We are starting a wheeled inspection robot with a camera mast. The buyer is a rental firm that hires units by the week to substations and steelworks, where they patrol paved paths in place of people. Hirers hit kerbs, twist the cameras round by hand and leave units out in rain and spray. The robot has to survive that and be easy to put right at the depot.

Each unit travels in an existing crate, 950 mm long, 650 mm wide and 1000 mm high inside. It may weigh 85 kg. It needs 75 mm of ground clearance, climbs 10° slopes, reaches 1.5 m/s and patrols level ground at 1 m/s for 8 hours. It carries 5 kg of extra sensors on its roof. It must turn round in a 1.1 m aisle and move sideways up to a panel, without scrubbing painted floors.

The cameras look out from at least 750 mm, all round, and from 25° below level to straight up. The buyer's lidar, 87 mm across and 60 mm high, should also see all round.

Either end takes a push of 500 N, the emergency stop 150 N, and either side of the camera head 100 N downward. The robot works near people, so it must stop by itself on touching anything. One person must be able to push a dead unit away. The battery comes out with the robot on its wheels.

The buyer's docks are 48 V, with two contacts 32 mm apart and 250 mm above the floor, at the robot's rear.

We will build 100 a year. This is a premium product: a failed hire costs the buyer more than a dearer part. We are a sheet-metal and machining firm. Hardened moulds can't be paid back at this volume, and two fitters assemble every unit.

# The design

**What the wheels have to carry and push**

I size for the limit: 85 kg plus 5 kg of sensors, or 883 N. That is 221 N a wheel. On twisted ground a rigid frame can stand on two wheels, at 441 N each. A 10° slope pulls with 90 x 9.81 x sin 10° = 153 N. Rolling takes about 33 N more, an estimate to be tested. On a 260 mm tyre that asks 186 x 0.13 / 4 = 6.0 N m of each wheel.

**Turning without scrubbing**

Skid steering is the simplest layout. With a nearly square wheelbase and track (450 by 440), each tyre's friction splits evenly between rolling and sliding: 0.8 x 221 / √2 = 125 N, or 16 N m a wheel. That is over twice the climbing torque at every turn. It also scrubs the floor and can't move sideways. Steering only the front wheels turns the robot at best about its rear axle, which takes a 1.3 m circle. So each wheel steers about its own upright axis, ±95°.

Motors in the body would need drive shafts that follow those 95°. A hub motor needs only a cable. It gives 7 N m rated and 18 peak, and 110 rpm makes 1.5 m/s.

**One corner, four times**

A milled 6061 arm runs down inboard of the wheel from a flange 15 mm above the tyre. The hollow C45 kingpin on that flange turns in two taper roller bearings. A side force of 0.8 x 441 = 353 N at the floor acts 293 mm below the lower bearing: 103 N m on a 30 mm pin with a 15 mm bore, or 42 MPa. The milled housing stands on a 4 mm deck, between two welded 25 mm square tubes.

Turning a standing tyre takes about 0.8 x 221 x 0.67 x 0.031 = 3.7 N m, and twice that on two wheels. The worm gear motor gives 1.8 x 54 / 21 = 4.6 N m before losses, so I rate the axis at 4.4 and 8 peak. The 7.3 N m case leaves little over, on an assumed friction: if a trial on two wheels stalls, the gear motor must grow. The worm holds the angle without a brake.

A kerb can wrench the wheel much harder. The gear therefore sits on a tolerance ring that slips at 15 N m, which limits the motor to 5.8. The encoder reads the kingpin itself, so a slip loses no zero. The motor cable (8 mm) and brake lead (3 mm) pass down the kingpin. The motor cable twists over 0.58 m, about 165° a metre at full lock.

**The battery between the wheel wells**

A patrol draws about 135 W before the wheel motors' losses, so eight hours take over 1080 Wh. A 48 V, 25 Ah lithium iron phosphate pack holds 1200 Wh, of which I count 90%. The wheel wells leave 156 mm between them. A 112 mm wide pack lies across the tub there and slides out to the left on acetal rails. Laid lengthwise, it would have to come out past a bumper. It slides onto a floating plug, so nobody handles live leads.

The tub is 2 mm 5052 sheet, lasered, bent and welded. That suits our trade and needs no tool.

**A mast that doesn't move**

The crate allows 1000 mm and the cameras need 750, so a lifting mast would add a mechanism for nothing. A lidar on top of the head would turn with it and add 60 mm. I put it at the mast's foot, between four legs. Each leg is 27 mm wide and stands 80 mm from the axis, so it hides 19°.

The mast is sand cast in A356. Milled from solid, it would start as a 22 kg block (174 x 174 x 270 mm). It stands on a 6 mm plate, on spacers over a sheet bridge screwed to the deck's tubes. The thin roof is drawn up to the plate and isn't meant to carry it.

**A head that gives way to a hand**

Pan and tilt each have the same drive: a 0.12 N m stepper, a single-start worm and a 50-tooth bronze wheel. At 37% efficiency it gives 0.12 x 50 x 0.37 = 2.2 N m, and I rate it at 1.1. One kilogram 30 mm off the axis takes 0.3 N m, and the drag ring that steadies the head 0.25.

The worm locks itself, so a hand on the head would strip the teeth. A tolerance ring slips first, at 3 N m. With 100 N on a pod, 81 mm out, the nearer tilt bearing carries 100 x 93.5 / 25 = 374 N.

**Stopping before and after a touch**

From 1.5 m/s, a stop at 2.25 m/s² takes 0.5 m. No bumper that fits the crate gives that much. So the robot may run fast only while its sensors see 1 m clear; otherwise a safety relay holds it to 0.1 m/s. Each bumper slides 8 mm onto two switches, and at that speed, without extra sensors, a stop on level ground takes about 7.3: 1.5 to open, 5 in 50 ms, 0.8 on the brakes. Lidar and computer aren't safety-rated, so outdoor safety laser scanners must permit the fast speed, at more cost. Until they do, the relay holds the robot to 0.1 m/s everywhere.

The bumper tube is 22 x 1.5 mm. A push of 500 N at its tip, 173 mm outside the arm, gives 87 N m and 187 MPa. Hence S355: S235 would leave a margin of only a quarter.

**Covers without hardened moulds**

Roof and flanks are large and shallow, so they are vacuum formed from ABS, trimmed on a router and painted. Nose, lamp housings, plinth and pods are full of seats and bosses, so they are printed in PA12. The 400 tyres a year justify a simple compression mould. Their perforated natural rubber is the only suspension.

Foam strips close the seams and gaskets the openings. The plinth has a gutter round the mast plate, and the tub drains through four holes.

**Building and opening it**

The tub is welded and coated first. Bumpers, rails and drives follow, then the four corners, each built on the bench and pushed up through its bearings. Shelf, bridge, tail and nose come next, then the roof. The mast arrives complete with lidar and pan drive. Shims under its spacers take up the frame's scatter. The head is wired open. The battery, its hatch and the flanks come last.

To change the battery, a fitter takes out four screws for the left flank and eight for the hatch. That is depot work, not a swap on site.

**Check against the brief**

- Crate: met as drawn; to be checked with the scanners, the edges and the guards folded into (650 - 546) / 2 = 52 mm a side. The robot is 854 long and 546 wide with straight wheels, and about 890 high with the head tilted down. Wheels turned sideways make it 700 wide.
- Mass: to be weighed. The budget is 68 kg, but adding up the pieces gives about 77; both are under 85. That leaves 8 kg for the larger pack, the scanners and the touch-sensitive guards and edges.
- Clearance: met on unloaded tyres, 85 mm under the brakes against 75; their sag under 90 kg is to be measured.
- Slope: met, 6.0 N m of 7 with all four wheels on the ground. Speed: missed. The motors reach 1.5 m/s, but anything above 0.1 needs the safety laser scanners, whose place clear of steered wheels, bumpers and dock is still to be found.
- Eight hours: missed, even with a new pack, as no reserve is left for the motors' losses or the scanners. A heavier pack of more capacity is needed, sized from the draw in a patrol test with the scanners on; if its case grows, rails, hatch and wheel drives must make room.
- Roof load of 5 kg: to be tested.
- Turning: met without the side guards, within a 0.94 m circle; to be checked in the 1.1 m aisle with them unfolded. Sideways travel: met, as it takes 90° of the wheels' ±95°. Painted floors: to be tested, as each tyre still twists on its patch when it steers at a standstill.
- Cameras: met, at 833 mm, ±185°, and 30° down to 90° up.
- Lidar all round: missed. The legs hide 77° in all, on the diagonals, and the two antennas on the roof about 3° each; in those directions the robot must creep. May they stay hidden, or is a second lidar worth its price?
- Push of 500 N: the bumper's tube holds, at 187 MPa of 355; its arms, their screws and the tub's wall are to be tested, above all with the push at a tip. Head: to be tested as a whole.
- Emergency stop: to be tested, on the roof's thin sheet. The seat's flange lies on top of the roof, where 150 N presses it down. From below, the push would pull on its bond, with about 0.19 MPa on average, and could peel it.
- Stop on touch: to be tested at both bumpers, above all at their tips, where the arms may bind in their guides, and down a slope, where the brakes use up more of the 8 mm. Missed at the sides, and for anything that overhangs the bumpers. Sideways travel relies on the lidar. Both sides need touch-sensitive guards that reach past the sideways tyres and fold for the crate; nose, tail, mast and head need touch-sensitive edges.
- Kerbs and forced cameras: tolerance rings protect steering, pan and tilt; to be tested.
- Pushing a dead unit: met, with about 33 N on the level and 186 up a 10° slope, except along an aisle if it dies with its wheels sideways. If it dies while turning on the spot, the wheels keep their angle, and it can only be spun. Each axle cap therefore ends in a collar, 37 mm across and 12 long. A 250 mm tube slips over it and turns the wheel straight past its slipping ring, at up to 15 + 7.3 = 22 N m, or about 90 N at 250 mm from the kingpin. With the wheels sideways, the caps point at the wheel wells' walls, 145 - 50 = 95 mm away, or at the bumpers. The tube doesn't fit there, and the robot can be pushed only sideways. At 700 mm wide it doesn't enter its crate either, so a lever that grips the knuckle arm must still be designed. With a key alone the brakes would stay open, and the robot could roll away on a slope. So with the key turned they lift, from the pack or an outside supply, only while the pusher holds a switch on a lead in the charging socket. The outside supply plugs into the same lead, as there is only one socket. Tube, lever and lead go out with each unit.
- Battery out on its wheels: met. The 112 mm pack leaves through a 116 mm door, between tyres 190 mm apart.
- Easy depot repair: to be tested. The electronics lie under the roof, which comes off only after the mast: eight screws bedded in sealant, then four for the roof. If that proves slow, the roof must part round the mast.
- Dock: not shown. The contacts stand 250 mm up; their 32 mm spacing is to be measured. The contacts lie behind the bumper, so the dock must reach over it, 54 mm in to the block's face. Do the buyer's docks do that? If not, the block must reach further out.
- Rain and spray: to be tested. It can't wade. Substations' fields and steelworks' dust: to be tested too, on the magnetic encoders and the fans' filters.
- Volume of 100 a year: it needs no hardened moulds, but a first build must be timed to show that two fitters can keep up. Cost: not costed.

Two more points stay open. Without suspension, a wheel can lift on rough ground. A 10° climb on two wheels then asks 12 N m of each, over the rated 7; how long the motors bear that must be worked out. Steering motors, lamps and fans share one plug type on the controller, so the harness is checked before first power; for depot repairs, the plugs must be keyed apart.

The safety laser scanners, the larger pack, the side guards, the touch-sensitive edges and the pusher's tube, lever and lead aren't in the model you see next. We won't release it without them.

design.py (build123d, millimetres) builds the pieces and their assembly, and ends with product, the parts list, where each made piece names the folder of its shop programs. Its other words: bodies: what moves as one, the first standing still; joins: how the copies of a body hold; joints: a tree, each at 0 in the pose drawn; stops: copies that meet at the end of a range; couples: gears, screws, belts and cables; followers: pushed along until they touch; rolls: how it runs on the floor; cables: drawn only; order: each copy with the way it comes from, and how far; show: about six seconds of the product at work; along: threaded on before the wire is fixed; carries: the load of its use; yearly: how many are made in a year; spec: the ratings, loads, sizes and flows of such a product; drives: what moves each axis; tools: tool points with their payload. Part 1 of 6:

FILE: design.py
"""Four-wheel-steered inspection robot with a lidar mast and a pan-tilt camera head. x forward, y left, z up."""
import math
from functools import cache

from build123d import *


# ---------------------------------------------------------------- axes
WHEELBASE, TRACK, TYRE_R = 450, 440, 130
KING_X, KING_Y = WHEELBASE / 2, TRACK / 2
STEER_RANGE = 95
MAST_X, TILT_Z = 39, 833
PAN_RANGE, TILT_RANGE = 185, (-30, 90)

# ---------------------------------------------------------------- fasteners and bearings
PITCH = {3: 0.5, 4: 0.7, 5: 0.8, 6: 1, 8: 1.25, 10: 1.5}
CLEAR = {3: 3.4, 4: 4.5, 5: 5.5, 6: 6.6, 8: 9, 10: 11}
CAP_HEAD = {3: (5.5, 2.5), 4: (7, 3), 5: (8.5, 4), 6: (10, 5)}  # ISO 4762: head, key
BUTTON_HEAD = {3: (5.7, 2), 4: (7.6, 2.5), 5: (9.5, 3), 6: (10.5, 4), 10: (17.5, 6)}  # ISO 7380
SUNK_KEY, SUNK_HEAD = {3: 2, 4: 2.5, 5: 3, 6: 4, 8: 5}, 2.24  # ISO 10642: key; head over thread
BEARINGS = {6004: (20, 27, 42, 12), 6005: (25, 32, 47, 12), 6902: (15, 19.2, 28, 7), 696: (6, 8.9, 15, 5)}  # bore, inner ring, outside, width
TAPERS = {32005: (25, 47, 15, 11.5, 18.7), 32006: (30, 55, 17, 13, 22)}  # bore, outside, width, the cup's width and its least radius
RACE_ANGLE = 16
WAVE_WASHER = (25.3, 31, 0.4, 1.2)  # bore, outside, sheet, fitted height
SEAL_WASHER = (4.1, 7.2, 1)  # bonded seal for M4: bore, outside, thickness
CLINCH = {3: (4.2, 6.3, 1.5), 4: (5.4, 7.9, 2), 6: (8.7, 11, 4), 12: (17, 20, 6)}  # self-clinching nuts: shank, body, height
RIVET_NUT, HATCH_NUT = (7, 7.9, 0.6, 12), (6, 9, 1.3, 13)  # M5, and M4 with a closed end: body, head, head's height, length
HEX_POST = {3: (5.5, 5), 6: (10, 12)}  # standoffs: across flats, stud
P_CLIP = (10, 1.2, 12, 17)  # nylon P-clips: width, band, to the screw, to the legs' end
MOTOR_CABLE, BRAKE_CABLE = (8, 1.8), (3, -4.2)  # diameter, and place across the kingpin's bore
GROMMET, LEG_CABLES = 16, [(4, -2.6), (3, 2.6)]  # its hole; diameter and place of the two cables in the mast's leg
AXLE_NUT, KING_NUT = (20, 26, 5), (25, 32, 6)  # M20 x 1 and M25 x 1.5: thread, across flats, height

# ---------------------------------------------------------------- tub and deck
SHEET, BEND_R = 2, 2
FLOOR_Z, DECK_Z, DECK_T = 88, 288, 4
DECK_TOP = DECK_Z + DECK_T
WELL_R = 145  # wheel well, about the kingpin
SPINE_Y, BAY_X = KING_Y - WELL_R - SHEET, KING_X - WELL_R - SHEET
TUB_X, RAMP_X, RAMP_Z = 358, 240, 140
TUB_Y, CHINE_Y, CHINE_Z = 262, 226, 177
DECK_HALF = [(TUB_X, 85), (336, 200), (298, 250), (215, 266), (-125, 266), (-292, 251), (-334, 238), (-334, 100), (-TUB_X, 85)]
DECK_HATCHES = [(108, 88), (225, 78), (309, 24)]  # middle and length of the openings over the spine; the last leaves a land for the tail panel's foot
HATCH_W = 130
BELLY_WAY, BELLY_SEAL, BELLY_HATCH = (58, 12, 277.5), (64, 6, 283.5), (77, 4, 286)  # the battery's door in the left side: half width, start up the chine, top
BELLY_T, BELLY_FOAM = 3, (5, 2)  # the nuts' heads let the hatch squeeze the strip by a third
BELLY_SCREW_X, BELLY_SCREW_UP, BELLY_SCREW_Z = 70, (22, 78), (195, 268)
BELLY_KEY = (25, 6, 6)  # place, width and height of the sill's tooth, which only the pack's groove passes
DRAIN_D, DRAINS = 8, [(170, 0), (-170, 0), (0, 150), (0, -150)]
TUBE, TUBE_WALL, TUBE_L = 25, 2, 430  # cross tubes
TUBE_X = (KING_X - 58, KING_X + 58)
BUMPER_X, BUMPER_Z, BUMPER_D, BUMPER_WALL = 416, 149, 22, 1.5  # pushed right in, the tube still stands 2.4 ahead of the nose
BUMPER_FLAT, BUMPER_SWEEP, BUMPER_R, BUMPER_END = 148, 23, 100, 76
BUMPER_CAP = (25, 25, 2)  # diameter, length, end wall
BUMPER_ARM_T, BUMPER_BOLTS = 5, [(299, 152), (331, 152)]
BUMPER_TRAVEL, BUMPER_PLAY, BUMPER_BUSH = 8, 0.5, (12, 18, 1.5)  # the arms slide on bushes: barrel, collar, collar's thickness
BUMPER_WASHER = 3  # two such washers on each bush guide the left arm; the right arm has none, and floats by as much each way
BUMPER_SPAN = BUMPER_ARM_T + 2 * (BUMPER_PLAY + BUMPER_WASHER)
SWITCH_Y, SWITCH_Z, SWITCH_THREAD, SWITCH_NOSE, SWITCH_OUT = 60, 170, 12, 4, 15  # the bumpers' plunger switches
SWITCH_BACK, SWITCH_STROKE, SWITCH_LOCK = 24, 10, (17, 4)  # each is screwed up to its finger, 3 either way, and locked; the nut's flats and height
FINGER_W, FINGER_FOOT, FINGER_PLAY = 16, 140, (3, 4)
BAR_X, BAR_Y, BAR_Z, BAR_R = 388, 156, (152, 205), 4
SONAR_Y, SONAR_Z, SONAR_D, SONAR_OUT, SONAR_THREAD = (-133, 0, 133), 183, 22, 10, 18
BAR_EAR, BAR_SCREWS, EAR_WAY, EAR_HOLE = (320, 176, 198), [(328, 187), (346, 187)], (363, 187), 6  # the ears' rear end, bottom and top; the sensors' lead
SPEAKER_Z, SPEAKER_W, SPEAKER_CUT, SPEAKER_PITCH = 250, 72, 61, 53
GASKET, GASKET_SET = 1, 0.85  # free and squeezed
DOCK_SIZE = (76, 72, 14)  # docking contacts, on the loudspeaker's holes at the rear

# ---------------------------------------------------------------- wheel: axis z, outboard, from the tyre's middle
RIM_R, RIM_W, BEAD_R, HUB_FACE, HUB_FACE_R = 76, 25, 79, 37, 64
TYRE_HOLES, TYRE_PHASE, HOLE_R = 22, 3, 100.5
OVAL_W, OVAL_FLANK, OVAL_END = 12, 13.5, 4.5  # width and radii of the oval holes, 19 long
PIN_HOLES = [(110.5, 5), (91, 4)]  # circle and diameter of the two staggered rings
TYRE_W, TREAD_DEEP, GROOVE = 31, 1.5, 2
MOTOR_R, MAGNET_R, STACK = 68, 61, 15  # hub motor
HUB_SCREW_R, HUB_SCREWS = 72, 6
HUB_OUT = [(RIM_R - 1, -RIM_W), (RIM_R, -RIM_W + 1), (RIM_R, RIM_W), (BEAD_R, RIM_W), (BEAD_R, 27), (BEAD_R - 3, 28), (HUB_FACE_R, HUB_FACE)]
HUB_SEAT, COVER_SEAT = 41.97, 46.97  # P7, with retaining compound, so that the outer rings don't creep in a warm hub
HUB_BEARING_Z, HUB_CLIP = 19, (44.5, 1.85)  # a retaining ring holds the 6004 against its shoulder; groove to DIN 472
HUB_IN = [(MOTOR_R + 0.6, -RIM_W), (MOTOR_R, -RIM_W + 1.5), (MOTOR_R, STACK), (HUB_SEAT / 2 + 0.5, STACK), (HUB_SEAT / 2, STACK + 0.5), (HUB_SEAT / 2, 31), (17.5, 31), (17.5, 35), (17.8, 35.5), (26, 35.5),
          (26, HUB_FACE)]
CAP_SEAL, HUB_MARK = (25, 35, 31.5, 35.5), (51, 4, 2)  # the outer seal; circle, diameter and depth of the dimple
HUB_POCKET = (29, 63, STACK, 31)  # radii, mouth and floor of the lightening ring
SPOKES, SPOKE_R, SPOKE_ANGLE, SPOKE_DEEP = 5, (33, 58), 36, 1
COVER_FACE, SLEEVE_END, SLEEVE_R, SLEEVE_FLATS = -29, -50, 17.5, 32
O_RING, O_GROOVE = (130, 2), (-23.3, 2.65, 1.5)
COVER_OUT = [(SLEEVE_R - 0.5, SLEEVE_END), (SLEEVE_R, SLEEVE_END + 0.5), (SLEEVE_R, -37), (20, -37), (20, COVER_FACE), (BEAD_R - 0.5, COVER_FACE), (BEAD_R, COVER_FACE + 0.5),
             (BEAD_R, -RIM_W), (MOTOR_R - 0.03, -RIM_W), (MOTOR_R - 0.03, -19.5), (MOTOR_R - 0.5, -19), (28, -19), (28, -16)]
COVER_IN = [(13.5, SLEEVE_END), (13.5, -35), (16.5, -35), (16.5, -28), (COVER_SEAT / 2, -28), (COVER_SEAT / 2, -16.5), (24, -16)]
COVER_POCKET = (34, 62, -19, -25)
ARM_FACE, ARM_T = -67, 24
ARM_BACK = ARM_FACE - ARM_T
AXLE_END, AXLE_TIP, AXLE_BORE, AXLE_WAY = -98, 34.5, 10, -8.5
AXLE_NOSE, AXLE_THREAD = (16, 30.5), 21  # diameter and root of the pilot that centres the cap, and with it the seal's land
AXLE_SLOT, AXLE_RELIEF = (7, 11), (-90.5, 2, 9.2)  # width and length; start, width and radius
COLLAR_Z = COVER_IN[-1][1] + WAVE_WASHER[3]  # both bearings slide on the axle (g6); the outer one locates the wheel, and the inner one floats on a wave washer
AXLE_OUT = [(9.3, AXLE_END), (9.99, AXLE_END + 0.7), (9.99, ARM_FACE), (12, ARM_FACE), (12.49, ARM_FACE + 1), (12.49, COLLAR_Z), (15.5, COLLAR_Z), (15.5, -2), (12.515, -2),
            (12.515, HUB_BEARING_Z - 0.5), (12, HUB_BEARING_Z), (9.99, HUB_BEARING_Z), (9.99, AXLE_NOSE[1] - 0.5), (9.5, AXLE_NOSE[1]), (AXLE_NOSE[0] / 2 - 0.015, AXLE_NOSE[1]),
            (AXLE_NOSE[0] / 2 - 0.015, AXLE_TIP - 0.5), (AXLE_NOSE[0] / 2 - 0.5, AXLE_TIP)]
AXLE_KEYS, AXLE_KEY = [(-78, 10), (8, 12.5)], (6, 14, 3.5)  # place and seat radius; DIN 6885 width, length, depth in the shaft
CAP_OUT = [(12, 31), (12.5, 31.5), (12.5, 36), (25, 36), (25, 37.3), (24.3, 38), (18.5, 38), (18.5, 49), (17.5, 50)]  # a tube over the collar turns a dead robot's wheel about its kingpin
AXLE_HEAD = (42, 10)  # the axle screw's seat in the cap, and the radius of the room round its head
CAP_IN = [(AXLE_NOSE[0] / 2 + 0.4, CAP_OUT[0][1]), (AXLE_NOSE[0] / 2, CAP_OUT[0][1] + 0.4), (AXLE_NOSE[0] / 2, AXLE_TIP + 1), (CLEAR[10] / 2, AXLE_TIP + 1), (CLEAR[10] / 2, AXLE_HEAD[0]), AXLE_HEAD[::-1],
          (AXLE_HEAD[1], CAP_OUT[-1][1])]
BRAKE_R, BRAKE_FRONT, BRAKE_SCREW_R = 45, -38, 37

# ---------------------------------------------------------------- steering: about the kingpin, outboard is +y
FLANGE_Z, FLANGE_T, FLANGE_R = 275, 10, 44  # 3 under the welded deck
ARM_W, KNEE_Z, ARM_CRANK, ARM_FOOT, ARM_CORNER = 58, 232, 15, 96, 14
ARM_POCKET, ARM_BOSS_R, ARM_FLOOR = (50, 222), 20, 8
ARM_TOP_Y, FLANGE_TAIL = ARM_FACE + ARM_CRANK - ARM_T / 2 - 2, ARM_BACK + ARM_CRANK - 2
ARM_SCREW_X, ARM_THREAD, ARM_DOWEL_X, CABLE_SLOT, NOTCH_Z = 29, 18, 14, 8, 258
CLIP_Z, CABLE_GROOVE = KNEE_Z - P_CLIP[0] / 2, (14, 4)  # the cables' clips, and their groove under the flange
DOWEL_FIT = (4.98, 5.03)  # pressed into the arm, sliding in the flange
STEER_STOP, STOP_PIN_R, STOP_PIN, STOP_PIN_FIT, STOP_SLOT = 100, 38.5, (6, 12), 5.98, 7.5  # a pin in the flange runs in an arc of the deck
KING_FOOT, KING_FOOT_R, KING_SCREW_R, KING_TOP = 280, 30, 23, 373
KING_SEAL, KING_SEAL_Z = (38, 55, 5), DECK_Z - 1
CUP_Z, NUT_Z, GEAR_Z, GEAR_TOP, LID_Z, LID_T = (310, 316), 331, 338, 349, 351, 8  # two taper roller bearings stand back to back on CUP_Z; their cones slide on (g6)
CONE_Z, ENCODER_Z = CUP_Z[0] - TAPERS[32006][2], LID_Z + LID_T + 0.5
KING_RELIEF = (NUT_Z - 2.5, 2.5, 11.4)
KING_OUT = [(KING_FOOT_R - 0.5, KING_FOOT), (KING_FOOT_R - 0.05, KING_FOOT + 0.5), (KING_FOOT_R - 0.05, FLANGE_Z + FLANGE_T), (19, FLANGE_Z + FLANGE_T), (19, CONE_Z - 1), (18.3, CONE_Z),
            (14.99, CONE_Z), (14.99, CUP_Z[0]), (12.49, CUP_Z[1] - 1), (12.49, GEAR_Z - 0.7), (11.8, GEAR_Z), (10.99, GEAR_Z), (10.99, ENCODER_Z - 0.5), (10.7, ENCODER_Z), (9.99, ENCODER_Z),
            (9.99, KING_TOP - 0.5), (9.5, KING_TOP)]
KING_IN, KING_BUSH = [(16, KING_FOOT), (7.5, KING_FOOT + 9), (7.5, KING_TOP)], (297, 307)
KING_FLAT, KING_SET_Z = 9.5, KING_TOP - 3.5  # it clocks the encoder's hub
GEAR_RING = (22, 24, 10)  # the gear sits on a tolerance ring, which slips at 15 N m: 5.8 at the gear motor, whose gearbox holds 7
KEYWAY_TO, KEY_PLAY = 12.8, 0.05  # DIN 6885 keyway in the arm, width D10
STEER_MODULE, GEAR_TEETH, PINION_TEETH, BACKLASH = 1, 54, 21, 0.08
PINION_Y = -STEER_MODULE * (GEAR_TEETH + PINION_TEETH) / 2
TEETH_Z = (340, 348)
GEAR_TIP, PINION_TIP = STEER_MODULE * (GEAR_TEETH + 2) / 2, STEER_MODULE * (PINION_TEETH + 2) / 2
GEAR_OUT = [(16, GEAR_Z), (16, TEETH_Z[0]), (GEAR_TIP, TEETH_Z[0]), (GEAR_TIP, TEETH_Z[1]), (16, TEETH_Z[1]), (16, GEAR_TOP)]
GEAR_IN = [(GEAR_RING[1] / 2 + 0.5, GEAR_Z), (GEAR_RING[1] / 2, GEAR_Z + 0.8), (GEAR_RING[1] / 2, GEAR_Z + GEAR_RING[2]), (11.1, GEAR_Z + GEAR_RING[2]), (11.1, GEAR_TOP)]
PINION_BUSH, LID_BUSH = (12, 16, 12), (12, 14, 6)  # bore, outside, length. One on each side of the teeth takes their side force, 590 N when the ring slips; the motor's shaft gets torque alone
JOURNAL, PINION_ENDS, PINION_COLLAR = 5.985, (331, LID_Z + 4.8), (7.5, 339.1, LID_Z - 0.3)  # the collars' radius, and their faces between the bushes
PINION_OUT = [(5.5, PINION_ENDS[0]), (JOURNAL, PINION_ENDS[0] + 0.5), (JOURNAL, PINION_COLLAR[1]), PINION_COLLAR[:2], (PINION_COLLAR[0], TEETH_Z[0] - 0.6), (PINION_COLLAR[0] + 0.6, TEETH_Z[0]),
              (PINION_TIP, TEETH_Z[0]), (PINION_TIP, TEETH_Z[1]), (PINION_COLLAR[0] + 0.6, TEETH_Z[1]), (PINION_COLLAR[0], TEETH_Z[1] + 0.6), PINION_COLLAR[::2], (JOURNAL, PINION_COLLAR[2]),
              (JOURNAL, PINION_ENDS[1] - 0.5), (5.5, PINION_ENDS[1])]
PINION_BORE, PINION_FLAT = 8.1, 3.04  # it floats on the motor's D shaft, 8 across and 7 over the flat
BOX_R, BOX_BACK, BOX_FOOT, BOX_FOOT_T, BOX_LIP = 31.5, -82, 44, 9, 339  # steering housing, bedded on the deck in sealant
BOX_SPIGOT, CUP_SEATS, CUP_SHOULDER = 61, (54.98, 46.98), 41  # N7
CAGE_ROOM, DRIFT_WAY = (48.5, 3), (11, 17.8)  # the 32006's abutment and the room for its cage; two notches in the shoulder let a drift reach its cup: diameter, place
BOX_SCREWS = [(s * x, y) for s in (-1, 1) for x, y in ((34, 20), (37.5, -70))]
LID_SCREWS = [(x, y) for x in (-25.5, 25.5) for y in (-34, -72)]
LID_DOWELS, LID_DOWEL_FIT = [(x, -53) for x in (-25.5, 25.5)], (3.98, 4.03)  # pressed into the housing, sliding in the lid
BOX_RELIEF = (36, 30, -61, 33)  # lightening pocket from below: width, length, middle, depth
GEARMOTOR_BOX, GEARMOTOR_END, GEARMOTOR_CAN = (40, 58, 33), 18, (31.5, 52)
GEARMOTOR_SCREWS, GEARMOTOR_PILOT = [(x, y) for x in (-15, 15) for y in (13, -35)], (13, 1)  # the motor's boss centres it in the lid, in line with the bush
LID_PILOT, LID_COUNTERBORE = 13.03, (8, 4.5)
ENCODER_D, ENCODER_H, ENCODER_EAR = 32, 8, 19.8  # hollow-shaft angle encoders of pan and tilt
KING_ENCODER_D, KING_ENCODER_EAR, KING_ENCODER_HUB = 38, 23, 26  # the lid lifts off over the hub, which keeps its zero

# ---------------------------------------------------------------- skin: corners of the left side's facets
WALL, SKIN_R, SEAM_GAP = 3.5, 10, 0.5
SEAL_GAP, SEAM_FOAM = 2, 3  # the roof squeezes a foam strip by a third on flanks and brows
ROOF_Z, SIDE_Y, ARCH_Z, SKIRT_Z = 453, 273, 293, 180
WAIST, HIP, HIP_LOW, ARCH_REAR = (143, SIDE_Y, 361), (-198, 261, 410), (-76, SIDE_Y, 358), (-122, SIDE_Y, ARCH_Z)
NOSE_TIP, NOSE_CORNER, HOOD_TOP = (371, 225, 363), (416, 133, 372), (234, 142, ROOF_Z)
SHOULDER, DECK_REAR, TAIL_TOP, TAIL_TIP = (143, 212, 438), (-215, 0, ROOF_Z), (-317, 0, 446), (-379, 0, 411)
TAIL_CREASE = [(-292, 254, 398), (-295, 259, ARCH_Z), (-358, 232, 377)]
TAIL_FLANK = [(TAIL_TIP[0], 222, 412), (-262, 222, 443), (TAIL_TOP[0], 150, TAIL_TOP[2])]
FENDER = [WAIST, (222, SIDE_Y, ARCH_Z), NOSE_TIP]
REAR_FENDER = [HIP, HIP_LOW, ARCH_REAR]
FACETS = [
    [HOOD_TOP, (HOOD_TOP[0], 0, ROOF_Z), NOSE_CORNER],  # hood
    [NOSE_CORNER, NOSE_TIP, HOOD_TOP],  # hood's flank
    [DECK_REAR, TAIL_TOP, (TAIL_TOP[0], 9, TAIL_TOP[2])],  # rear deck
    [TAIL_TOP, TAIL_TIP, (TAIL_TIP[0], 9, TAIL_TIP[2])],  # tail slope
    TAIL_FLANK,
    [TAIL_TIP, (TAIL_TIP[0] - 4, 0, 340), (TAIL_TIP[0] - 4, 9, 340)],  # tail lip
    [HOOD_TOP, (DECK_REAR[0], 165, ROOF_Z), SHOULDER],  # shoulder
    [WAIST, HIP, SHOULDER],  # side, rear part
    [WAIST, NOSE_TIP, (222, 197, 436)],  # side, front part
    [NOSE_CORNER, (NOSE_CORNER[0] + 2, 133, 335), (NOSE_CORNER[0] + 2, 0, 335)],  # brow
    [NOSE_CORNER, NOSE_TIP, (NOSE_TIP[0] + 2, NOSE_TIP[1], 328)],  # brow's corner
    [HIP, HIP_LOW, WAIST], REAR_FENDER, TAIL_CREASE, FENDER]
SEAM = [(-390, 404), (-373, 404), (-359, 377), (-256, 408), (-215, 408), (140, 358), (335, 345), (369, 361), (404, 368), (430, 368)]  # x, z of the upper shell's edge
BROW_EDGE, BROW_Y = [(331, 338), (339, 336), (372, 353), (404, 361), (430, 361)], 123
ARCH_X, SKIRT_X, FLANK_ENDS, FLANK_TIP = 122, 81, (-326, 304), (333.5, 343)
WING_DEEP = 0.8
WING = [[(26, 356), (102, 350), (96, 342), (17, 349)], [(11, 343), (88, 336), (65, 321), (-9, 326)], [(-18, 320), (59, 313), (42, 303), (-35, 305)],
        [(-76, 352), (8, 345), (-1, 337), (-78, 343)], [(-75, 337), (-9, 330), (-35, 315), (-55, 313)], [(-85, 214), (121, 351), (134, 351), (-82, 204)],
        [(-38, 217), (96, 313), (96, 296), (-12, 223)], [(54, 262), (93, 287), (93, 275), (58, 252)], [(104, 321), (138, 345), (138, 334), (104, 309)], [(106, 303), (138, 326), (138, 309), (108, 286)]]
TRIM_Y, TRIM_FOOT = 240.5, 205  # the arch's return
TRIM_SCREW, TRIM_TAB = (129, (TRIM_Y + SIDE_Y - WALL) / 2), 5  # four screws from the wheel wells hold a flank, which comes off under the roof
BLOCK, BLOCK_SCREW, BLOCK_X = (18, 28, 16), 21, (294, -281)  # bonded blocks inside the fenders
DECK_FOAM, DECK_SQUEEZE = (10, 4), 1.2  # a strip on the deck's edge keeps the tyres' spray out; the flank squeezes its overhang by a quarter
POST_AT, POST_D = (137, 128), 20  # bonded posts under the roof
ROOF_HATCH = (198, 142)  # under the plinth
ANTENNA_AT, ANTENNA_D, ANTENNA_HOLE, ANTENNA_TOP = (-200, 124), 16, 16.5, 636
ANTENNA_PLATE = (44, 50, 2, 8)  # length, width, thickness, and its middle ahead of the antenna
STOP_AT, STOP_SEAT_D, STOP_DEEP, STOP_TRAVEL = (-338, -55, 423), 48, 47, 5
TAIL_FOOT, TAIL_LEAN, TAIL_L, TAIL_Y, TAIL_SCREW_Y = -331, 19, 122, (240, 218), (-200, -115, 115, 200)  # tail panel; its foot is bedded on the deck in sealant, which runs up to the foam at each end
TAIL_FOAM = (4, 3, 3)  # a strip round the panel's inner face: its thickness, the width that is stuck down, and its ends above the foot
FAN_Y, FAN_UP, FAN_SIZE, FAN_PITCH = 160, 66, 60, 50
ISOLATOR_Y, SOCKET_Y, RELEASE_Y, PANEL_HOLE = 72, 15, -95, 22.3
ISOLATOR_FLANGE, ISOLATOR_PITCH, ISOLATOR_HOLE, ISOLATOR_BOSS = (60, 8), 48, 46, 4  # it is screwed behind the panel on a gasket
ISOLATOR_BODY, ISOLATOR_STUDS = (52, 40), (26, 18)  # diameter and depth; pitch and length of its two M8 studs

# ---------------------------------------------------------------- nose
LAMP_FACE = [(392, 92, 322), (376, 122, 293), (358, 225, 345)]
LAMP_CHEEK = [(304, 256, ARCH_Z), (352, 236, 331), (346, 226, ARCH_Z)]
LENS = [(95, 322), (124, 295.5), (215, 296), (233, 330), (222, 342)]  # y, z
LENS_T, WINDOW_T, LAMP_DEEP, LAMP_MIDDLE = 3, 2, 15, (172, 313)
LAMP_BOARD, LAMP_SCREW = (70, 18), 30
EYEBROW, MARKER, MARKER_AT = [(94, 338), (94, 335), (205, 343), (205, 345)], (34, 9), (140, 349)
LAMP_SCREWS, COWL_SCREWS, NOSE_FOOT = [(310, 135), (310, 200)], [(350, -68), (350, 68)], 4
COWL_Y, COWL_BACK, VISOR_X, VISOR_Z = 91, TUB_X + 0.5, 396, (340, 361)
COWL = [(398, 78, 302), (392, COWL_Y, 321), (394, 86, 314), (378, 121, 290), (388, 107, 281), (382, 69, 207), (375, 81, BAR_Z[1] + 0.5), (381, 68, BAR_Z[1] + 0.5),
        (COWL_BACK, 121, 290), (COWL_BACK, 79, BAR_Z[1] + 0.5), (COWL_BACK, COWL_Y, 321)]
GRILLE_Z, GRILLE_ROWS, GRILLE_PITCH, GRILLE_SLOT, GRILLE_W = 256, 15, 4.6, 2.2, 39
COWL_PANEL, COWL_PANEL_DEEP = [(71, 296), (63, 214)], 0.8  # y, z of the sunk field round the grille
CAMERA_SLOT, CAMERA_Z, CAMERA_SCREW_Y = (76, 10), 349.5, 52

# ---------------------------------------------------------------- plinth and mast
PLINTH = [(ROOF_Z, -200, 174, 134, 45), (463, -176, 157, 113, 40), (473, -130, 147, 99, 36), (483, -98, 142, 90, 32), (490, -68, 141, 86, 30)]  # z, rear, front, half width, corner
MAST_FOOT, MAST_TOP, WINDOW_TOP, LEG_W, ARCH_R = 490, 761, 591, 27, 17
MAST_PLANS = [(MAST_FOOT, 92, 25, 87), (MAST_TOP, 69.5, 12, 61)]  # z, to the corner flat, its half width, to the bowed face
MAST_ROOMS = [(MAST_FOOT - 6, 80, 20, 82), (WINDOW_TOP + 10, 77.3, 18, 71.5), (MAST_TOP + 3, 64.8, 10.4, 56.3)]  # the legs thicken toward their feet
LEG_SCREW_R, LEG_WAY_R, CAP_SCREW_R, PLATE_T, PLATE_SIZE = 86, 70, 61.5, 6, (198, 162, 26)
PLATE_Z, PLATE_PLAY = MAST_FOOT - PLATE_T, 0.8
PLATE_SEAL, PLATE_FOAM, PLATE_GAP = (192, 154, 22), (5, 4), 2.8  # cut in one piece; under the plate's overhang, on a raised ledge of the plinth; squeezed by 30%
PLATE_SCREWS, PLATE_BOSS = [(x, y) for x in (-84, 84) for y in (-32, 32)], 11  # they draw the plinth up until its bosses meet the plate, which sets the squeeze
GUTTER_Z, GUTTER_WALL, SCUPPER, SCUPPER_MOUTH, SCUPPER_Y = 475, 3, (80, 12, 4), 32, 46  # what runs in round the plate leaves below the seal, through the plinth's rear slope
MAST_SHIM = 2  # 0 to 4 under each spacer, picked so that the plate lies on the bosses
CEILING_Z, CEILING_WAY_R = WINDOW_TOP + 12, 65  # the sheet that shuts the mast above its windows
BREATHER, BREATHER_X = (10, 14, 5), -55  # it vents and drains the chamber above: hole, head, head's height
MAST_RIM = MAST_TOP - GASKET_SET
MAST_SCREWS = [(x, y) for x in (-82, 82) for y in (-60, 60)]
LIDAR_D, LIDAR_Z, LIDAR_SCREW_Y, LIDAR_LAMP = 87, (499, 537, 550), 30, 4
CAP_T, CAP_BEVEL, BASE_TOP, BASE_HALF, BASE_CORNER = 6, 4, 787, (36.5, 33.5), 4
CASE_SCREW_DEEP = 10
BRIDGE_X, BRIDGE_Y, BRIDGE_TOP, BRIDGE_T, BRIDGE_SCREW_Y = 146, 72, 444, 3, 60
BRIDGE_FOOT = DECK_TOP + TUBE + RIVET_NUT[2]
CHEEK_BEAM, CHEEK_LEG, CHEEK_HAUNCH = 25, 120, 32  # the bridge's two portal frames: depth of the beam, the legs' inner edge
SOCKETS_AT, SOCKETS_SIZE = (MAST_X + 60, 0), (48, 20, 12)  # the mast's leads are plugged in on the bridge

# ---------------------------------------------------------------- worm drive of pan and tilt: output along z
WORM_MODULE, WHEEL_TEETH, WORM_D, WORM_BACKLASH = 0.5, 50, 10, 0.04
WORM_LEAD = math.pi * WORM_MODULE
WORM_Y = (WORM_MODULE * WHEEL_TEETH + WORM_D) / 2
WORM_TIP, WORM_THROAT = WORM_D / 2 + WORM_MODULE, WORM_D / 2 - WORM_MODULE
WHEEL_TIP, WHEEL_W, WHEEL_HUB = WORM_MODULE * (WHEEL_TEETH + 3) / 2, 2.5, (9.5, 9)  # the throated teeth wrap 60 degrees of the worm; the hub's radius and half length
THRUST_Z, THRUST_SEAT, THRUST_GROOVE = 12.5, 14.99, (15.7, 1.1)  # a 696 bearing keeps the worm's thrust, up to 240 N, off the stepper; K7
WORM_END, WORM_BEVEL = 6, 1.3  # the thread's ends are bevelled to below its root, so that no feather edge is hardened
WORM_OUT = [(WORM_TIP, -17), (WORM_TIP, WORM_END - WORM_BEVEL), (WORM_TIP - WORM_BEVEL, WORM_END), (4, WORM_END), (4, THRUST_Z), (2.99, THRUST_Z), (2.99, THRUST_Z + 4.7), (2.7, THRUST_Z + 5)]
WORM_IN, WORM_RELIEF, WORM_SET = [(2.5, -17), (2.5, 3.5), (2.4, 3.5), (2.4, 5), (0, 6.4), (0, THRUST_Z + 5)], (-WORM_END - 4, 4, WORM_TIP - WORM_BEVEL), -13.5
DRAG_COLLAR, DRAG_FIT = (11.8, WHEEL_W, 8.7), 18.97  # radius and ends of the ring's collar, which is pressed on the wheel's hub
DRAG_GROOVE, DRAG_CORD = (4.2, 4, 11), 3.5  # a greased O-ring drags in the case with 0.25 N m, so that the head doesn't rock in the teeth's play
WHEEL_BORE, CLUTCH_L = 16.5, 14  # the wheel sits on a tolerance ring, which slips at 3 N m, before a hand on the head can strip the teeth
WHEEL_IN = [(7.6, -9), (7.6, -CLUTCH_L / 2), (WHEEL_BORE / 2, -CLUTCH_L / 2), (WHEEL_BORE / 2, 8.3), (8.65, 9)]
CASE, CASE_Y, CASE_SEAT, CASE_HOLES = 20, (-22, 35), 16, 14  # half width, bottom and top, bearings' outer faces, holes in the end faces
CASE_BORE, CLIP_GROOVE = 27.98, (29.4, 1.3)  # N7; groove to DIN 472
MOUTH_LEAD, MOUTH_ROUND = (2, 20), 0.5  # the drag ring's lead-in, to ISO 3601-2: length and angle; radius of its edges
GROOVE_LEAD = (1, 30)  # the ring swells into the circlip's groove on its way, and is led out again: length and angle
STEPPER, STEPPER_L, STEPPER_PITCH, STEPPER_PILOT = 35, 28, 26, 22  # NEMA 14
NECK_SCREW_X, AXIS_BOARD, AXIS_POSTS = 15.5, (52, 38), [(22, -14), (22, 14), (-8, 0)]
PAN_Z, PAN_CLOCK = MAST_TOP - CASE, 6
SHAFT_R, SHAFT_BORE, SHAFT_FLAT = 7.5, 9, 7
NECK_Z, NECK_R, NECK_BOSS, NECK_SEAT, TRAY_SCREW_R = (788, 795, TILT_Z + CASE_Y[0]), 33, 22, 802, 27.5
SPINDLE_OUT = [(7, PAN_Z - 30), (7.495, PAN_Z - 29.5), (7.495, PAN_Z + CASE_SEAT), (9.5, PAN_Z + CASE_SEAT), (9.5, MAST_TOP + 1), (9.99, MAST_TOP + 3), (9.99, NECK_SEAT - 1), (9.5, NECK_SEAT)]
NECK_OUT = [(NECK_R - 1, NECK_Z[0]), (NECK_R, NECK_Z[0] + 1), (NECK_R, NECK_Z[1]), (NECK_BOSS, NECK_Z[1]), (NECK_BOSS, NECK_Z[2] - 0.5), (NECK_BOSS - 0.5, NECK_Z[2])]
NECK_IN = [(10.5, NECK_Z[0]), (10, NECK_Z[0] + 0.5), (10, NECK_SEAT), (6, NECK_SEAT), (6, NECK_Z[2])]
PAN_SEAL, SLIP_POST, NECK_SET, NECK_SLOT = (20, 28, 6), 15, 791.5, 12
TILT_HALF, TILT_SLOT, TILT_WAY = 52, 35, (7, 13)
TILT_COLLAR, TILT_GROOVE = (12, 21, 27.5), (-CASE_SEAT - 1.1, 1.1, 7.15)  # radius, start and end; groove to DIN 471
TILT_PIN, TILT_PIN_AT, TILT_BUSH = (5, 16), (5, 24.2, 15), (12, 8)  # from that radius, at that height and angle; it meets two bushes on the case at -35 and 95 degrees

# ---------------------------------------------------------------- head: about the tilt axis
HEAD_R, HEAD_Y, HEAD_BACK, HEAD_CHEEK, HEAD_WALL = 60, 50, -64, 33, 2.5
HEAD_Z = (NECK_Z[1] - TILT_Z, -22, 33, 39)  # tray's floor, seam, eaves, top
TRAY_TAPER, HOOD_TAPER = 14, 9
HOOD_SCREWS = [(x, y) for x in (-44, 28) for y in (-35, 35)]  # from above, with their heads in sealant
POD_X, POD_Y, POD_CORNER, POD_LID = (-53, 38), 81, 6, 3
ZOOM_POD = [(-51, 34), (-105, 34), (-112, 27), (-112, -22), (-82, -35), (-51, -24)]
THERMAL_POD = [(51, 35), (51, -25), (78, -35), (104, -29), (112, -18), (94, 19), (70, 21), (62, 31)]
ZOOM_WINDOW, POD_LAMPS, POD_LAMP_D, PRINT_PLAY = 37, [(-99, 23), (-63, 23)], 12, 0.3
BEZEL_OUT, BEZEL_IN = [(15.1, -4), (15.1, 0), (18, 0), (18, 1.5), (17, 2.5)], [(11, -4), (11, -2), (12.6, -2), (12.6, 1), (14, 2.5)]
POD_VENTS = [(4, 36), (-3, 42)]  # height and length of the two grooves in the zoom pod's side
POD_DIMPLES, POD_DIMPLE = [(6, 11), (-8, 19)], (6, 1)  # in the zoom pod's lower bevel: x, and the way down it; diameter, depth
POD_SEAM = (10, 0.8, 0.5)  # behind the zoom pod's front: place, width, depth
ZOOM_LID_SCREWS, THERMAL_LID_SCREWS = [(-104, 25), (-58, 27), (-82, -27)], [(58, 24), (103, -18), (59, -19)]
POD_HUB_R, POD_FLANGE, POD_FLATS, POD_SET = 12, (19, 51, 53), 35, 46.5  # the hub's collar lies inside the hood, and two flats clock it in the pod
POD_HUB_OUT = [(POD_HUB_R - 0.5, 42), (POD_HUB_R, 42.5), (POD_HUB_R, POD_FLANGE[1]), POD_FLANGE[:2], POD_FLANGE[::2], (13, POD_FLANGE[2]), (13, 54.5), (12.5, 55)]
POD_HUB_IN = [(SHAFT_R + 0.5, 42), (SHAFT_R, 42.5), (SHAFT_R, TILT_HALF), (5, TILT_HALF), (5, 54), (6, 55)]
CAMERA_SOCKET = (24, 7, 12)  # on each camera's inboard side, facing forward

# ---------------------------------------------------------------- electrics
BATTERY, BATTERY_AT, BATTERY_PLAY = (112, 420, 170), (0, 5, 102), (0.5, 2.5)  # it slides out to the left; side play in the lower and the upper rails
BATTERY_PAD, BATTERY_PAD_Y = (80, 24), (-135, 5, 145)  # half-round sponge strips under the deck hold it down, squeezed by a third: length, height
HANDLE, HANDLE_Z, HATCH_PAD = (90, 36.5, 8), 240, (30, 13, 12)  # width, reach and bar; the hatch's pad presses on it with 1.2 mm
POWER_Y, POWER_Z = BATTERY_AT[1] - BATTERY[1] / 2 - 2, 160  # the pack slides onto its plug, which stays wired on a bracket at the rails' far end
POWER_PLUG, POWER_NOSE, POWER_FLANGE, POWER_PITCH = (36, 30, 20), (28, 12, 12), (64, 26, 4), 50  # the nose's width, reach into the pack and height
POWER_WAY, POWER_HOLE, POWER_LEADS = (-64, -234), 22, [(6, -5), (6, 2), (3, 7.5)]  # the leads rise through the deck
BRACKET, BRACKET_T = (76, 44, 90), 4  # width, foot, height
BRACKET_SCREWS = [(x, POWER_Y + y) for x in (-26, 26) for y in (14, 32)]
RAIL, RAIL_REBATE, RAIL_FLARE, RAIL_SCREW_Y, RAIL_PIN = (16, 430, 22), (10, 10), (3, 20), (-150, 0, 150), 5  # four rails take the pack's long edges; 4 of headroom takes up the weldment's scatter
RAIL_X, RAIL_PIN_Y = [BATTERY[0] / 2 + play - RAIL_REBATE[0] + RAIL[0] / 2 for play in BATTERY_PLAY], BATTERY[1] / 2 - BATTERY_AT[1] + RAIL_PIN / 2
DRIVE_X, DRIVE_SIZE, DRIVE_SCREWS = 108, (84, 124, 42), [(x, y) for x in (-30, 30) for y in (-50, 50)]
RESISTOR_X, RESISTOR, RESISTOR_SCREW_Y = 212, (30, 110, 16), 45
SHELF, SHELF_T, MOUNT_H, MOUNTS = (230, 420), 4, 20, [(x, y) for x in (-100, 100) for y in (-195, 195)]
SHELF_Z = DECK_TOP + MOUNT_H
EAR, EAR_T = 12, 2
UNITS = {"Computer": ((-30, 0), (130, 120, 52)), "Router": ((-55, 165), (60, 70, 26)), "Ethernet switch": ((42, 165), (60, 70, 26)),
         "Converter 24 V": ((-55, -165), (60, 74, 32)), "Converter 12 V": ((42, -165), (60, 74, 32)), "Contactor": ((-72, -94), (44, 44, 58)),
         "Safety relay": ((15, -94), (80, 45, 70)), "Minus bar": ((90, -100), (16, 50, 14)),
         "Brake module": ((82, 24), (36, 70, 30)), "Precharge relay": ((82, -30), (28, 26, 30)), "Precharge resistor": ((82, -59), (28, 16, 14))}  # place and size on the shelf
FUSE_BLOCKS = {"Fuse block": ((13, 237), (100, 26, 30)), "Rail fuse block": ((13, -237), (70, 26, 30))}  # on the deck, each behind a flank
CONTROLLER, CONTROLLER_AT, CONTROLLER_HOLES, BOARD_T, BOARD_POST = (170, 60), (0, 96), [(x, y) for x in (-80, 0, 80) for y in (-25, 25)], 1.6, 8
IMU_SIZE, IMU_AT = (36, 36, 16), (-90, 0)
CONTROLLER_PLUGS = {**{f"steering {k}": (x, 24) for k, x in enumerate((66, 38, -66, -38))}, **{f"encoder {k}": (x, 24) for k, x in enumerate((53, 25, -53, -25))},
                    "contactor": (-74, 6), "supply": (-74, -8), "battery": (78, -2), **{f"lamp {k}": (x, -24) for k, x in enumerate((70, 61))}, **{f"fan {k}": (x, -24) for k, x in enumerate((-70, -61))},
                    "front sonar": (48, -24), "rear sonar": (-48, -24), "front drive": (33, -24), "rear drive": (-33, -24), "computer": (18, -24), "head": (-18, -24)}
AXIS_PLUGS, PLUG_H = {"stepper": (21, 0), "encoder": (-4, -13), "in": (-21, -10), "out": (-21, 10)}, 7


# ================================================================ shapes that many pieces use
LOW, HIGH = (Align.CENTER, Align.CENTER, Align.MIN), (Align.CENTER, Align.CENTER, Align.MAX)
CUT = Mode.SUBTRACT


def sides(points):
    """Points of the left side, and their mirror images."""
    return [*points, *[(p[0], -p[1], *p[2:]) for p in reversed(points)]]


def outline(points, plane=Plane.XY, radius=0):
    with BuildSketch(plane) as sketch:
        with BuildLine():
            Polyline(*points, close=True)
        make_face()
        if radius:
            fillet(sketch.vertices(), radius)
    return sketch.sketch


def half_section(outer, inner):
    """A turned piece's section: outer and inner are (radius, z) with z rising; a number as inner is a plain bore's diameter."""
    if not isinstance(inner, list):
        inner = [(inner / 2, outer[0][1]), (inner / 2, outer[-1][1])]
    return outline([*outer, *reversed(inner)], Plane.XZ)


def ring(bore, outside, low, high):
    return half_section([(outside / 2, low), (outside / 2, high)], bore)


def groove(start, width, radius):
    return ring(2 * radius, 2 * radius + 10, start, start + width)


def strip(points, plane, thickness, radius):
    """Section of a bent sheet, along its middle line."""
    with BuildSketch(plane) as sketch:
        with BuildLine():
            FilletPolyline(*points, radius=radius + thickness / 2)
        trace(line_width=thickness)
    return sketch.sketch


@cache
def tapped(d, depth):
    """A blind tapped hole from z = 0 downward, with its core hole and the drill's point."""
    core, deep = (d - PITCH[d]) / 2, depth + 2 * PITCH[d]
    with BuildPart() as hole:
        revolve(outline([(0, 0), (d / 2, 0), (d / 2, -depth), (core, -depth), (core, -deep), (0, -deep - 0.6 * core)], Plane.XZ), Axis.Z)
    return hole.part


@cache
def sunk(d, depth):
    """Clearance hole and countersink for an ISO 10642 screw, from z = 0 downward."""
    top, r = SUNK_HEAD * d / 2, CLEAR[d] / 2
    with BuildPart() as hole:
        revolve(outline([(0, 0), (top, 0), (r, r - top), (r, -depth), (0, -depth)], Plane.XZ), Axis.Z)
    return hole.part


def facing(at, way):
    """A place whose z points that way."""
    return Location(Plane(at, z_dir=way))


def on_circle(radius, count, start=0):
    return [(radius * math.cos(a), radius * math.sin(a)) for k in range(count) for a in [math.radians(start + k * 360 / count)]]


def teeth(module, count, backlash, z):
    """Section of an involute gear, 20 degrees, with a tooth on +x."""
    pitch = module * count / 2
    base, root, tip = pitch * math.cos(math.radians(20)), pitch - 1.25 * module, pitch + module
    involute = lambda r: math.tan(a := math.acos(min(base / r, 1))) - a
    half = lambda r: (math.pi * module / 2 - backlash) / (2 * pitch) + involute(pitch) - involute(r)
    at = lambda r, a: (r * math.cos(a), r * math.sin(a))
    step = 2 * math.pi / count
    with BuildSketch(Plane.XY.offset(z)) as sketch:
        with BuildLine():
            for a in [k * step for k in range(count)]:
                for s in (-1, 1):
                    ThreePointArc(*[at(r, a + s * half(r)) for r in (root, pitch, tip)])
                ThreePointArc(*[at(tip, a + s * half(tip)) for s in (-1, 0, 1)])
                Line(at(root, a + half(root)), at(root, a + step - half(root)))
        make_face()
    return sketch.sketch


def key_seat(width, length, radius, z):
    """Outline of a parallel key that lies along z, on the plane x = radius."""
    with BuildSketch(Plane.YZ.offset(radius)) as sketch:
        with Locations((0, z)):
            SlotOverall(length, width, rotation=90)
    return sketch.sketch


# ================================================================ standard parts
def hex_socket(key, z):
    with BuildSketch(Plane.XY.offset(z)) as sketch:
        RegularPolygon(key / 2, 6, major_radius=False)
    return sketch.sketch


def make_cap_screw(d, length):
    head, key = CAP_HEAD[d]
    with BuildPart() as screw:
        revolve(half_section([(d / 2, -length), (d / 2, 0), (head / 2, 0), (head / 2, d)], 0), Axis.Z)
        extrude(hex_socket(key, d), -d / 2, mode=CUT)
    return screw.part


def make_button_screw(d, length):
    head, key = BUTTON_HEAD[d]
    with BuildPart() as screw:
        with BuildSketch(Plane.XZ):
            with BuildLine():
                Polyline((0.7 * key, 0.55 * d), (0, 0.55 * d), (0, -length), (d / 2, -length), (d / 2, 0), (head / 2, 0), (head / 2, 0.08 * d))
                RadiusArc((0.7 * key, 0.55 * d), (head / 2, 0.08 * d), 0.7 * head)
            make_face()
        revolve(axis=Axis.Z)
        extrude(hex_socket(key, 0.55 * d), -d / 3, mode=CUT)
    return screw.part


def make_sunk_screw(d, length):
    top = SUNK_HEAD * d / 2
    with BuildPart() as screw:
        revolve(half_section([(d / 2, -length), (d / 2, d / 2 - top), (top, 0)], 0), Axis.Z)
        extrude(hex_socket(SUNK_KEY[d], 0), -0.4 * d, mode=CUT)
    return screw.part

def make_set_screw(d, length):
    with BuildPart() as screw:
        revolve(half_section([(d / 3, -length), (d / 2, d / 6 - length), (d / 2, 0)], 0), Axis.Z)
        extrude(hex_socket(d / 2, 0), -length / 2, mode=CUT)
    return screw.part


def make_ring(bore, outside, low, high):
    """Inserts, spacers, seals, pins and windows."""
    with BuildPart() as part:
        revolve(ring(bore, outside, low, high), Axis.Z)
    return part.part


def make_nut(d, flats, height):
    with BuildPart() as nut:
        extrude(hex_socket(flats, 0), height)
        Cylinder(d / 2, height, align=LOW, mode=CUT)
    return nut.part


def make_clinch_nut(d):
    shank, body, height = CLINCH[d]
    with BuildPart() as nut:
        revolve(half_section([(shank / 2, -0.9), (shank / 2, 0), (body / 2, 0), (body / 2, height)], d), Axis.Z)
    return nut.part


def make_p_clip(d):
    """Drawn shut; the cable runs along y, and the screw stands at +x."""
    width, band, screw, end = P_CLIP
    with BuildPart() as clip:
        with BuildSketch(Plane.XZ):
            Rectangle(end, 2 * band, align=Align.MIN)
            with Locations((0, d / 2 + band)):
                Circle(d / 2 + band)
                Circle(d / 2, mode=CUT)
        extrude(amount=width / 2, both=True)
        with Locations((screw, 0)):
            Cylinder(2.2, 6 * band, mode=CUT)
    return clip.part


def make_foam_frame(length, width, corner, section):
    with BuildPart() as frame:
        with BuildSketch():
            RectangleRounded(length, width, corner)
            RectangleRounded(length - 2 * section[0], width - 2 * section[0], corner - section[0], mode=CUT)
        extrude(amount=section[1])
    return frame.part


def make_rivet_nut(d, sizes, closed=0):
    body, head, height, length = sizes
    with BuildPart() as nut:
        revolve(half_section([(body / 2, -length), (body / 2, 0), (head / 2, 0), (head / 2, height)], 0), Axis.Z)
        with Locations((0, 0, height)):
            Hole(d / 2, height + length - closed)
    return nut.part


def make_grommet(wall, cables, hole=GROMMET):
    """Split, so that plugs pass; its holes are drawn as they sit, stretched round the cables."""
    with BuildPart() as grommet:
        r = hole / 2
        revolve(half_section([(r + 1.8, -1.2), (r + 1.8, 0), (r + 0.7, 0), (r + 0.7, wall), (r + 1.8, wall), (r + 1.8, wall + 1.2)], 0), Axis.Z)
        for d, y in cables:
            with Locations((0, y)):
                Hole(d / 2)
    return grommet.part


def make_hex_post(length, d=3):
    """A standoff: a stud below z = 0, a tapped hole above."""
    flats, stud = HEX_POST[d]
    with BuildPart() as post:
        extrude(hex_socket(flats, 0), length)
        Cylinder(d / 2, stud, align=HIGH)
        with Locations((0, 0, length)):
            Hole(d / 2, 2 * d)
    return post.part


def ball_track(number, play=0):
    """The balls, drawn as one ring."""
    bore, shoulder, outside, width = BEARINGS[number]
    with BuildPart() as track:
        with Locations((0, 0, width / 2)):
            Torus((bore + outside) / 4, (bore + outside) / 4 - shoulder / 2 + (shoulder - bore) / 10 + play)
    return track.part


def make_inner_ring(number):
    bore, shoulder, _, width = BEARINGS[number]
    with BuildPart() as part:
        revolve(ring(bore, shoulder, 0, width), Axis.Z)
        chamfer(part.edges().filter_by(GeomType.CIRCLE).group_by(SortBy.RADIUS)[0], 0.3)
        add(ball_track(number, 0.04), mode=CUT)
    return part.part


def make_outer_ring(number):
    _, shoulder, outside, width = BEARINGS[number]
    land = outside / 2 - (shoulder - BEARINGS[number][0]) / 2
    with BuildPart() as part:
        revolve(half_section([(outside / 2, 0), (outside / 2, width)], [(land, 0), (land, 0.3), (shoulder / 2 + 0.05, 0.3), (shoulder / 2 + 0.05, width - 0.3), (land, width - 0.3), (land, width)]), Axis.Z)
        chamfer(part.edges().filter_by(GeomType.CIRCLE).group_by(SortBy.RADIUS)[-1], 0.3)
        add(ball_track(number))
    return part.part


def raceway(number, z):
    return TAPERS[number][4] + z * math.tan(math.radians(RACE_ANGLE))


def make_cup(number):
    """A taper roller bearing's outer ring; its back lies on z = 0."""
    _, outside, _, width, _ = TAPERS[number]
    with BuildPart() as cup:
        revolve(half_section([(outside / 2 - 0.6, 0), (outside / 2, 0.6), (outside / 2, width)], [(raceway(number, z) + 0.04, z) for z in (0, width)]), Axis.Z)
    return cup.part


def make_cone(number):
    """Its inner ring; rollers and cage are drawn as one cone"""
    bore, _, high, width, _ = TAPERS[number]
    r = bore / 2
    with BuildPart() as cone:
        revolve(half_section([(r + 2.5, 0), (r + 2.5, 1), (raceway(number, 1), 1), (raceway(number, width), width), (raceway(number, width), high - 2), (r + 5.5, high - 2), (r + 5.5, high)],
                             [(r, 0), (r, high - 0.6), (r + 0.6, high)]), Axis.Z)
    return cone.part


def make_wave_washer():
    """Three waves, at its fitted height; it is 2.1 high when free."""
    bore, outside, sheet, high = WAVE_WASHER
    wave = lambda r: Edge.make_spline([(x, y, (high - sheet) / 2 * (1 + math.cos(3 * math.atan2(y, x)))) for x, y in on_circle(r, 36)], periodic=True)
    with BuildPart() as washer:
        extrude(Face.make_surface_from_curves(wave(bore / 2), wave(outside / 2)), sheet, dir=(0, 0, 1))
    return washer.part


def make_cable_bush():
    """Split, and drawn as it sits in the kingpin, squeezed round both cables."""
    with BuildPart() as bush:
        revolve(ring(0, 2 * KING_IN[-1][0] + 0.8, *KING_BUSH), Axis.Z)
        for d, x in (MOTOR_CABLE, BRAKE_CABLE):
            with Locations((x, 0, KING_BUSH[1])):
                Hole(d / 2)
    return bush.part


def make_key(width, length):
    """DIN 6885 A, square; it stands on x = 0 and lies along z."""
    with BuildPart() as key:
        extrude(key_seat(width, length, 0, 0), width)
    return key.part


def make_o_ring(start, width, radius, cord):
    """It lies on the floor of that groove, and is drawn round."""
    with BuildPart() as seal:
        with Locations((0, 0, start + width / 2)):
            Torus(radius + cord / 2 - 0.03, cord / 2)
    return seal.part


def make_circlip(seat, wide):
    """A spiral ring without lugs, in its groove."""
    with BuildPart() as clip:
        revolve(ring(seat[0] - 2 * wide, seat[0], 0, seat[1] - 0.1), Axis.Z, 320)
    return clip.part


def make_encoder_body(d, bore, ear, countersunk=False):
    with BuildPart() as body:
        Cylinder(d / 2, ENCODER_H, align=LOW)
        with BuildSketch():
            SlotCenterToCenter(2 * ear, 8 if countersunk else 7)
        extrude(amount=2)
        Cylinder(bore / 2, ENCODER_H, align=LOW, mode=CUT)
        with Locations((ear, 0, 2), (-ear, 0, 2)):
            if countersunk:
                add(sunk(3, 2), mode=CUT)
            else:
                Hole(CLEAR[3] / 2, 2)
    return body.part


def make_encoder_hub():
    with BuildPart() as hub:
        revolve(ring(20, KING_ENCODER_HUB, ENCODER_Z, KING_TOP), Axis.Z)
        with Locations(facing((0, 0, KING_SET_Z), (1, 0, 0))):
            Cylinder(1.5, KING_ENCODER_HUB, align=LOW, mode=CUT)
    return hub.part


# ================================================================ tub, deck and bumpers
CHINE_ANGLE = math.atan2(TUB_Y - SHEET / 2 - CHINE_Y, CHINE_Z - FLOOR_Z - SHEET / 2)
CHINE = Location(Plane((0, CHINE_Y, FLOOR_Z + SHEET / 2), x_dir=(-1, 0, 0), z_dir=(0, math.cos(CHINE_ANGLE), -math.sin(CHINE_ANGLE))))  # the left one's middle plane, z outward
SIDE = Location(Plane((0, TUB_Y - SHEET / 2, 0), x_dir=(-1, 0, 0), z_dir=(0, 1, 0)))
BELLY_SCREWS = [wall * Pos(s * BELLY_SCREW_X, up, SHEET / 2) for wall, ups in ((CHINE, BELLY_SCREW_UP), (SIDE, BELLY_SCREW_Z)) for up in ups for s in (1, -1)]
LOWER_RAIL_SCREWS, UPPER_RAIL_SCREWS = [[(s * x, y) for s in (1, -1) for y in RAIL_SCREW_Y] for x in RAIL_X]
FLOOR_SCREWS = [(s * DRIVE_X + x, y) for s in (1, -1) for x, y in DRIVE_SCREWS] + [(a * RESISTOR_X, b * RESISTOR_SCREW_Y) for a in (1, -1) for b in (1, -1)]


def side_band(half, start, top, out, thickness):
    """A bent band along the left chine and wall; its middle lies that far outside theirs."""
    low, y = (CHINE * Pos(0, start, out)).position, TUB_Y - SHEET / 2 + out
    with BuildPart() as band:
        extrude(strip([(low.Y, low.Z), (y, CHINE_Z - out * math.tan(CHINE_ANGLE / 2)), (y, top)], Plane.YZ, thickness, BELLY_T), half, both=True)
    return band.part


def belly_way():
    x, width, high = BELLY_KEY
    with BuildPart() as way:
        add(side_band(*BELLY_WAY, 0, 3 * SHEET))
        with Locations(CHINE * Pos(-x, BELLY_WAY[1])):
            Box(width, 2 * high, 4 * SHEET, mode=CUT)
    return way.part
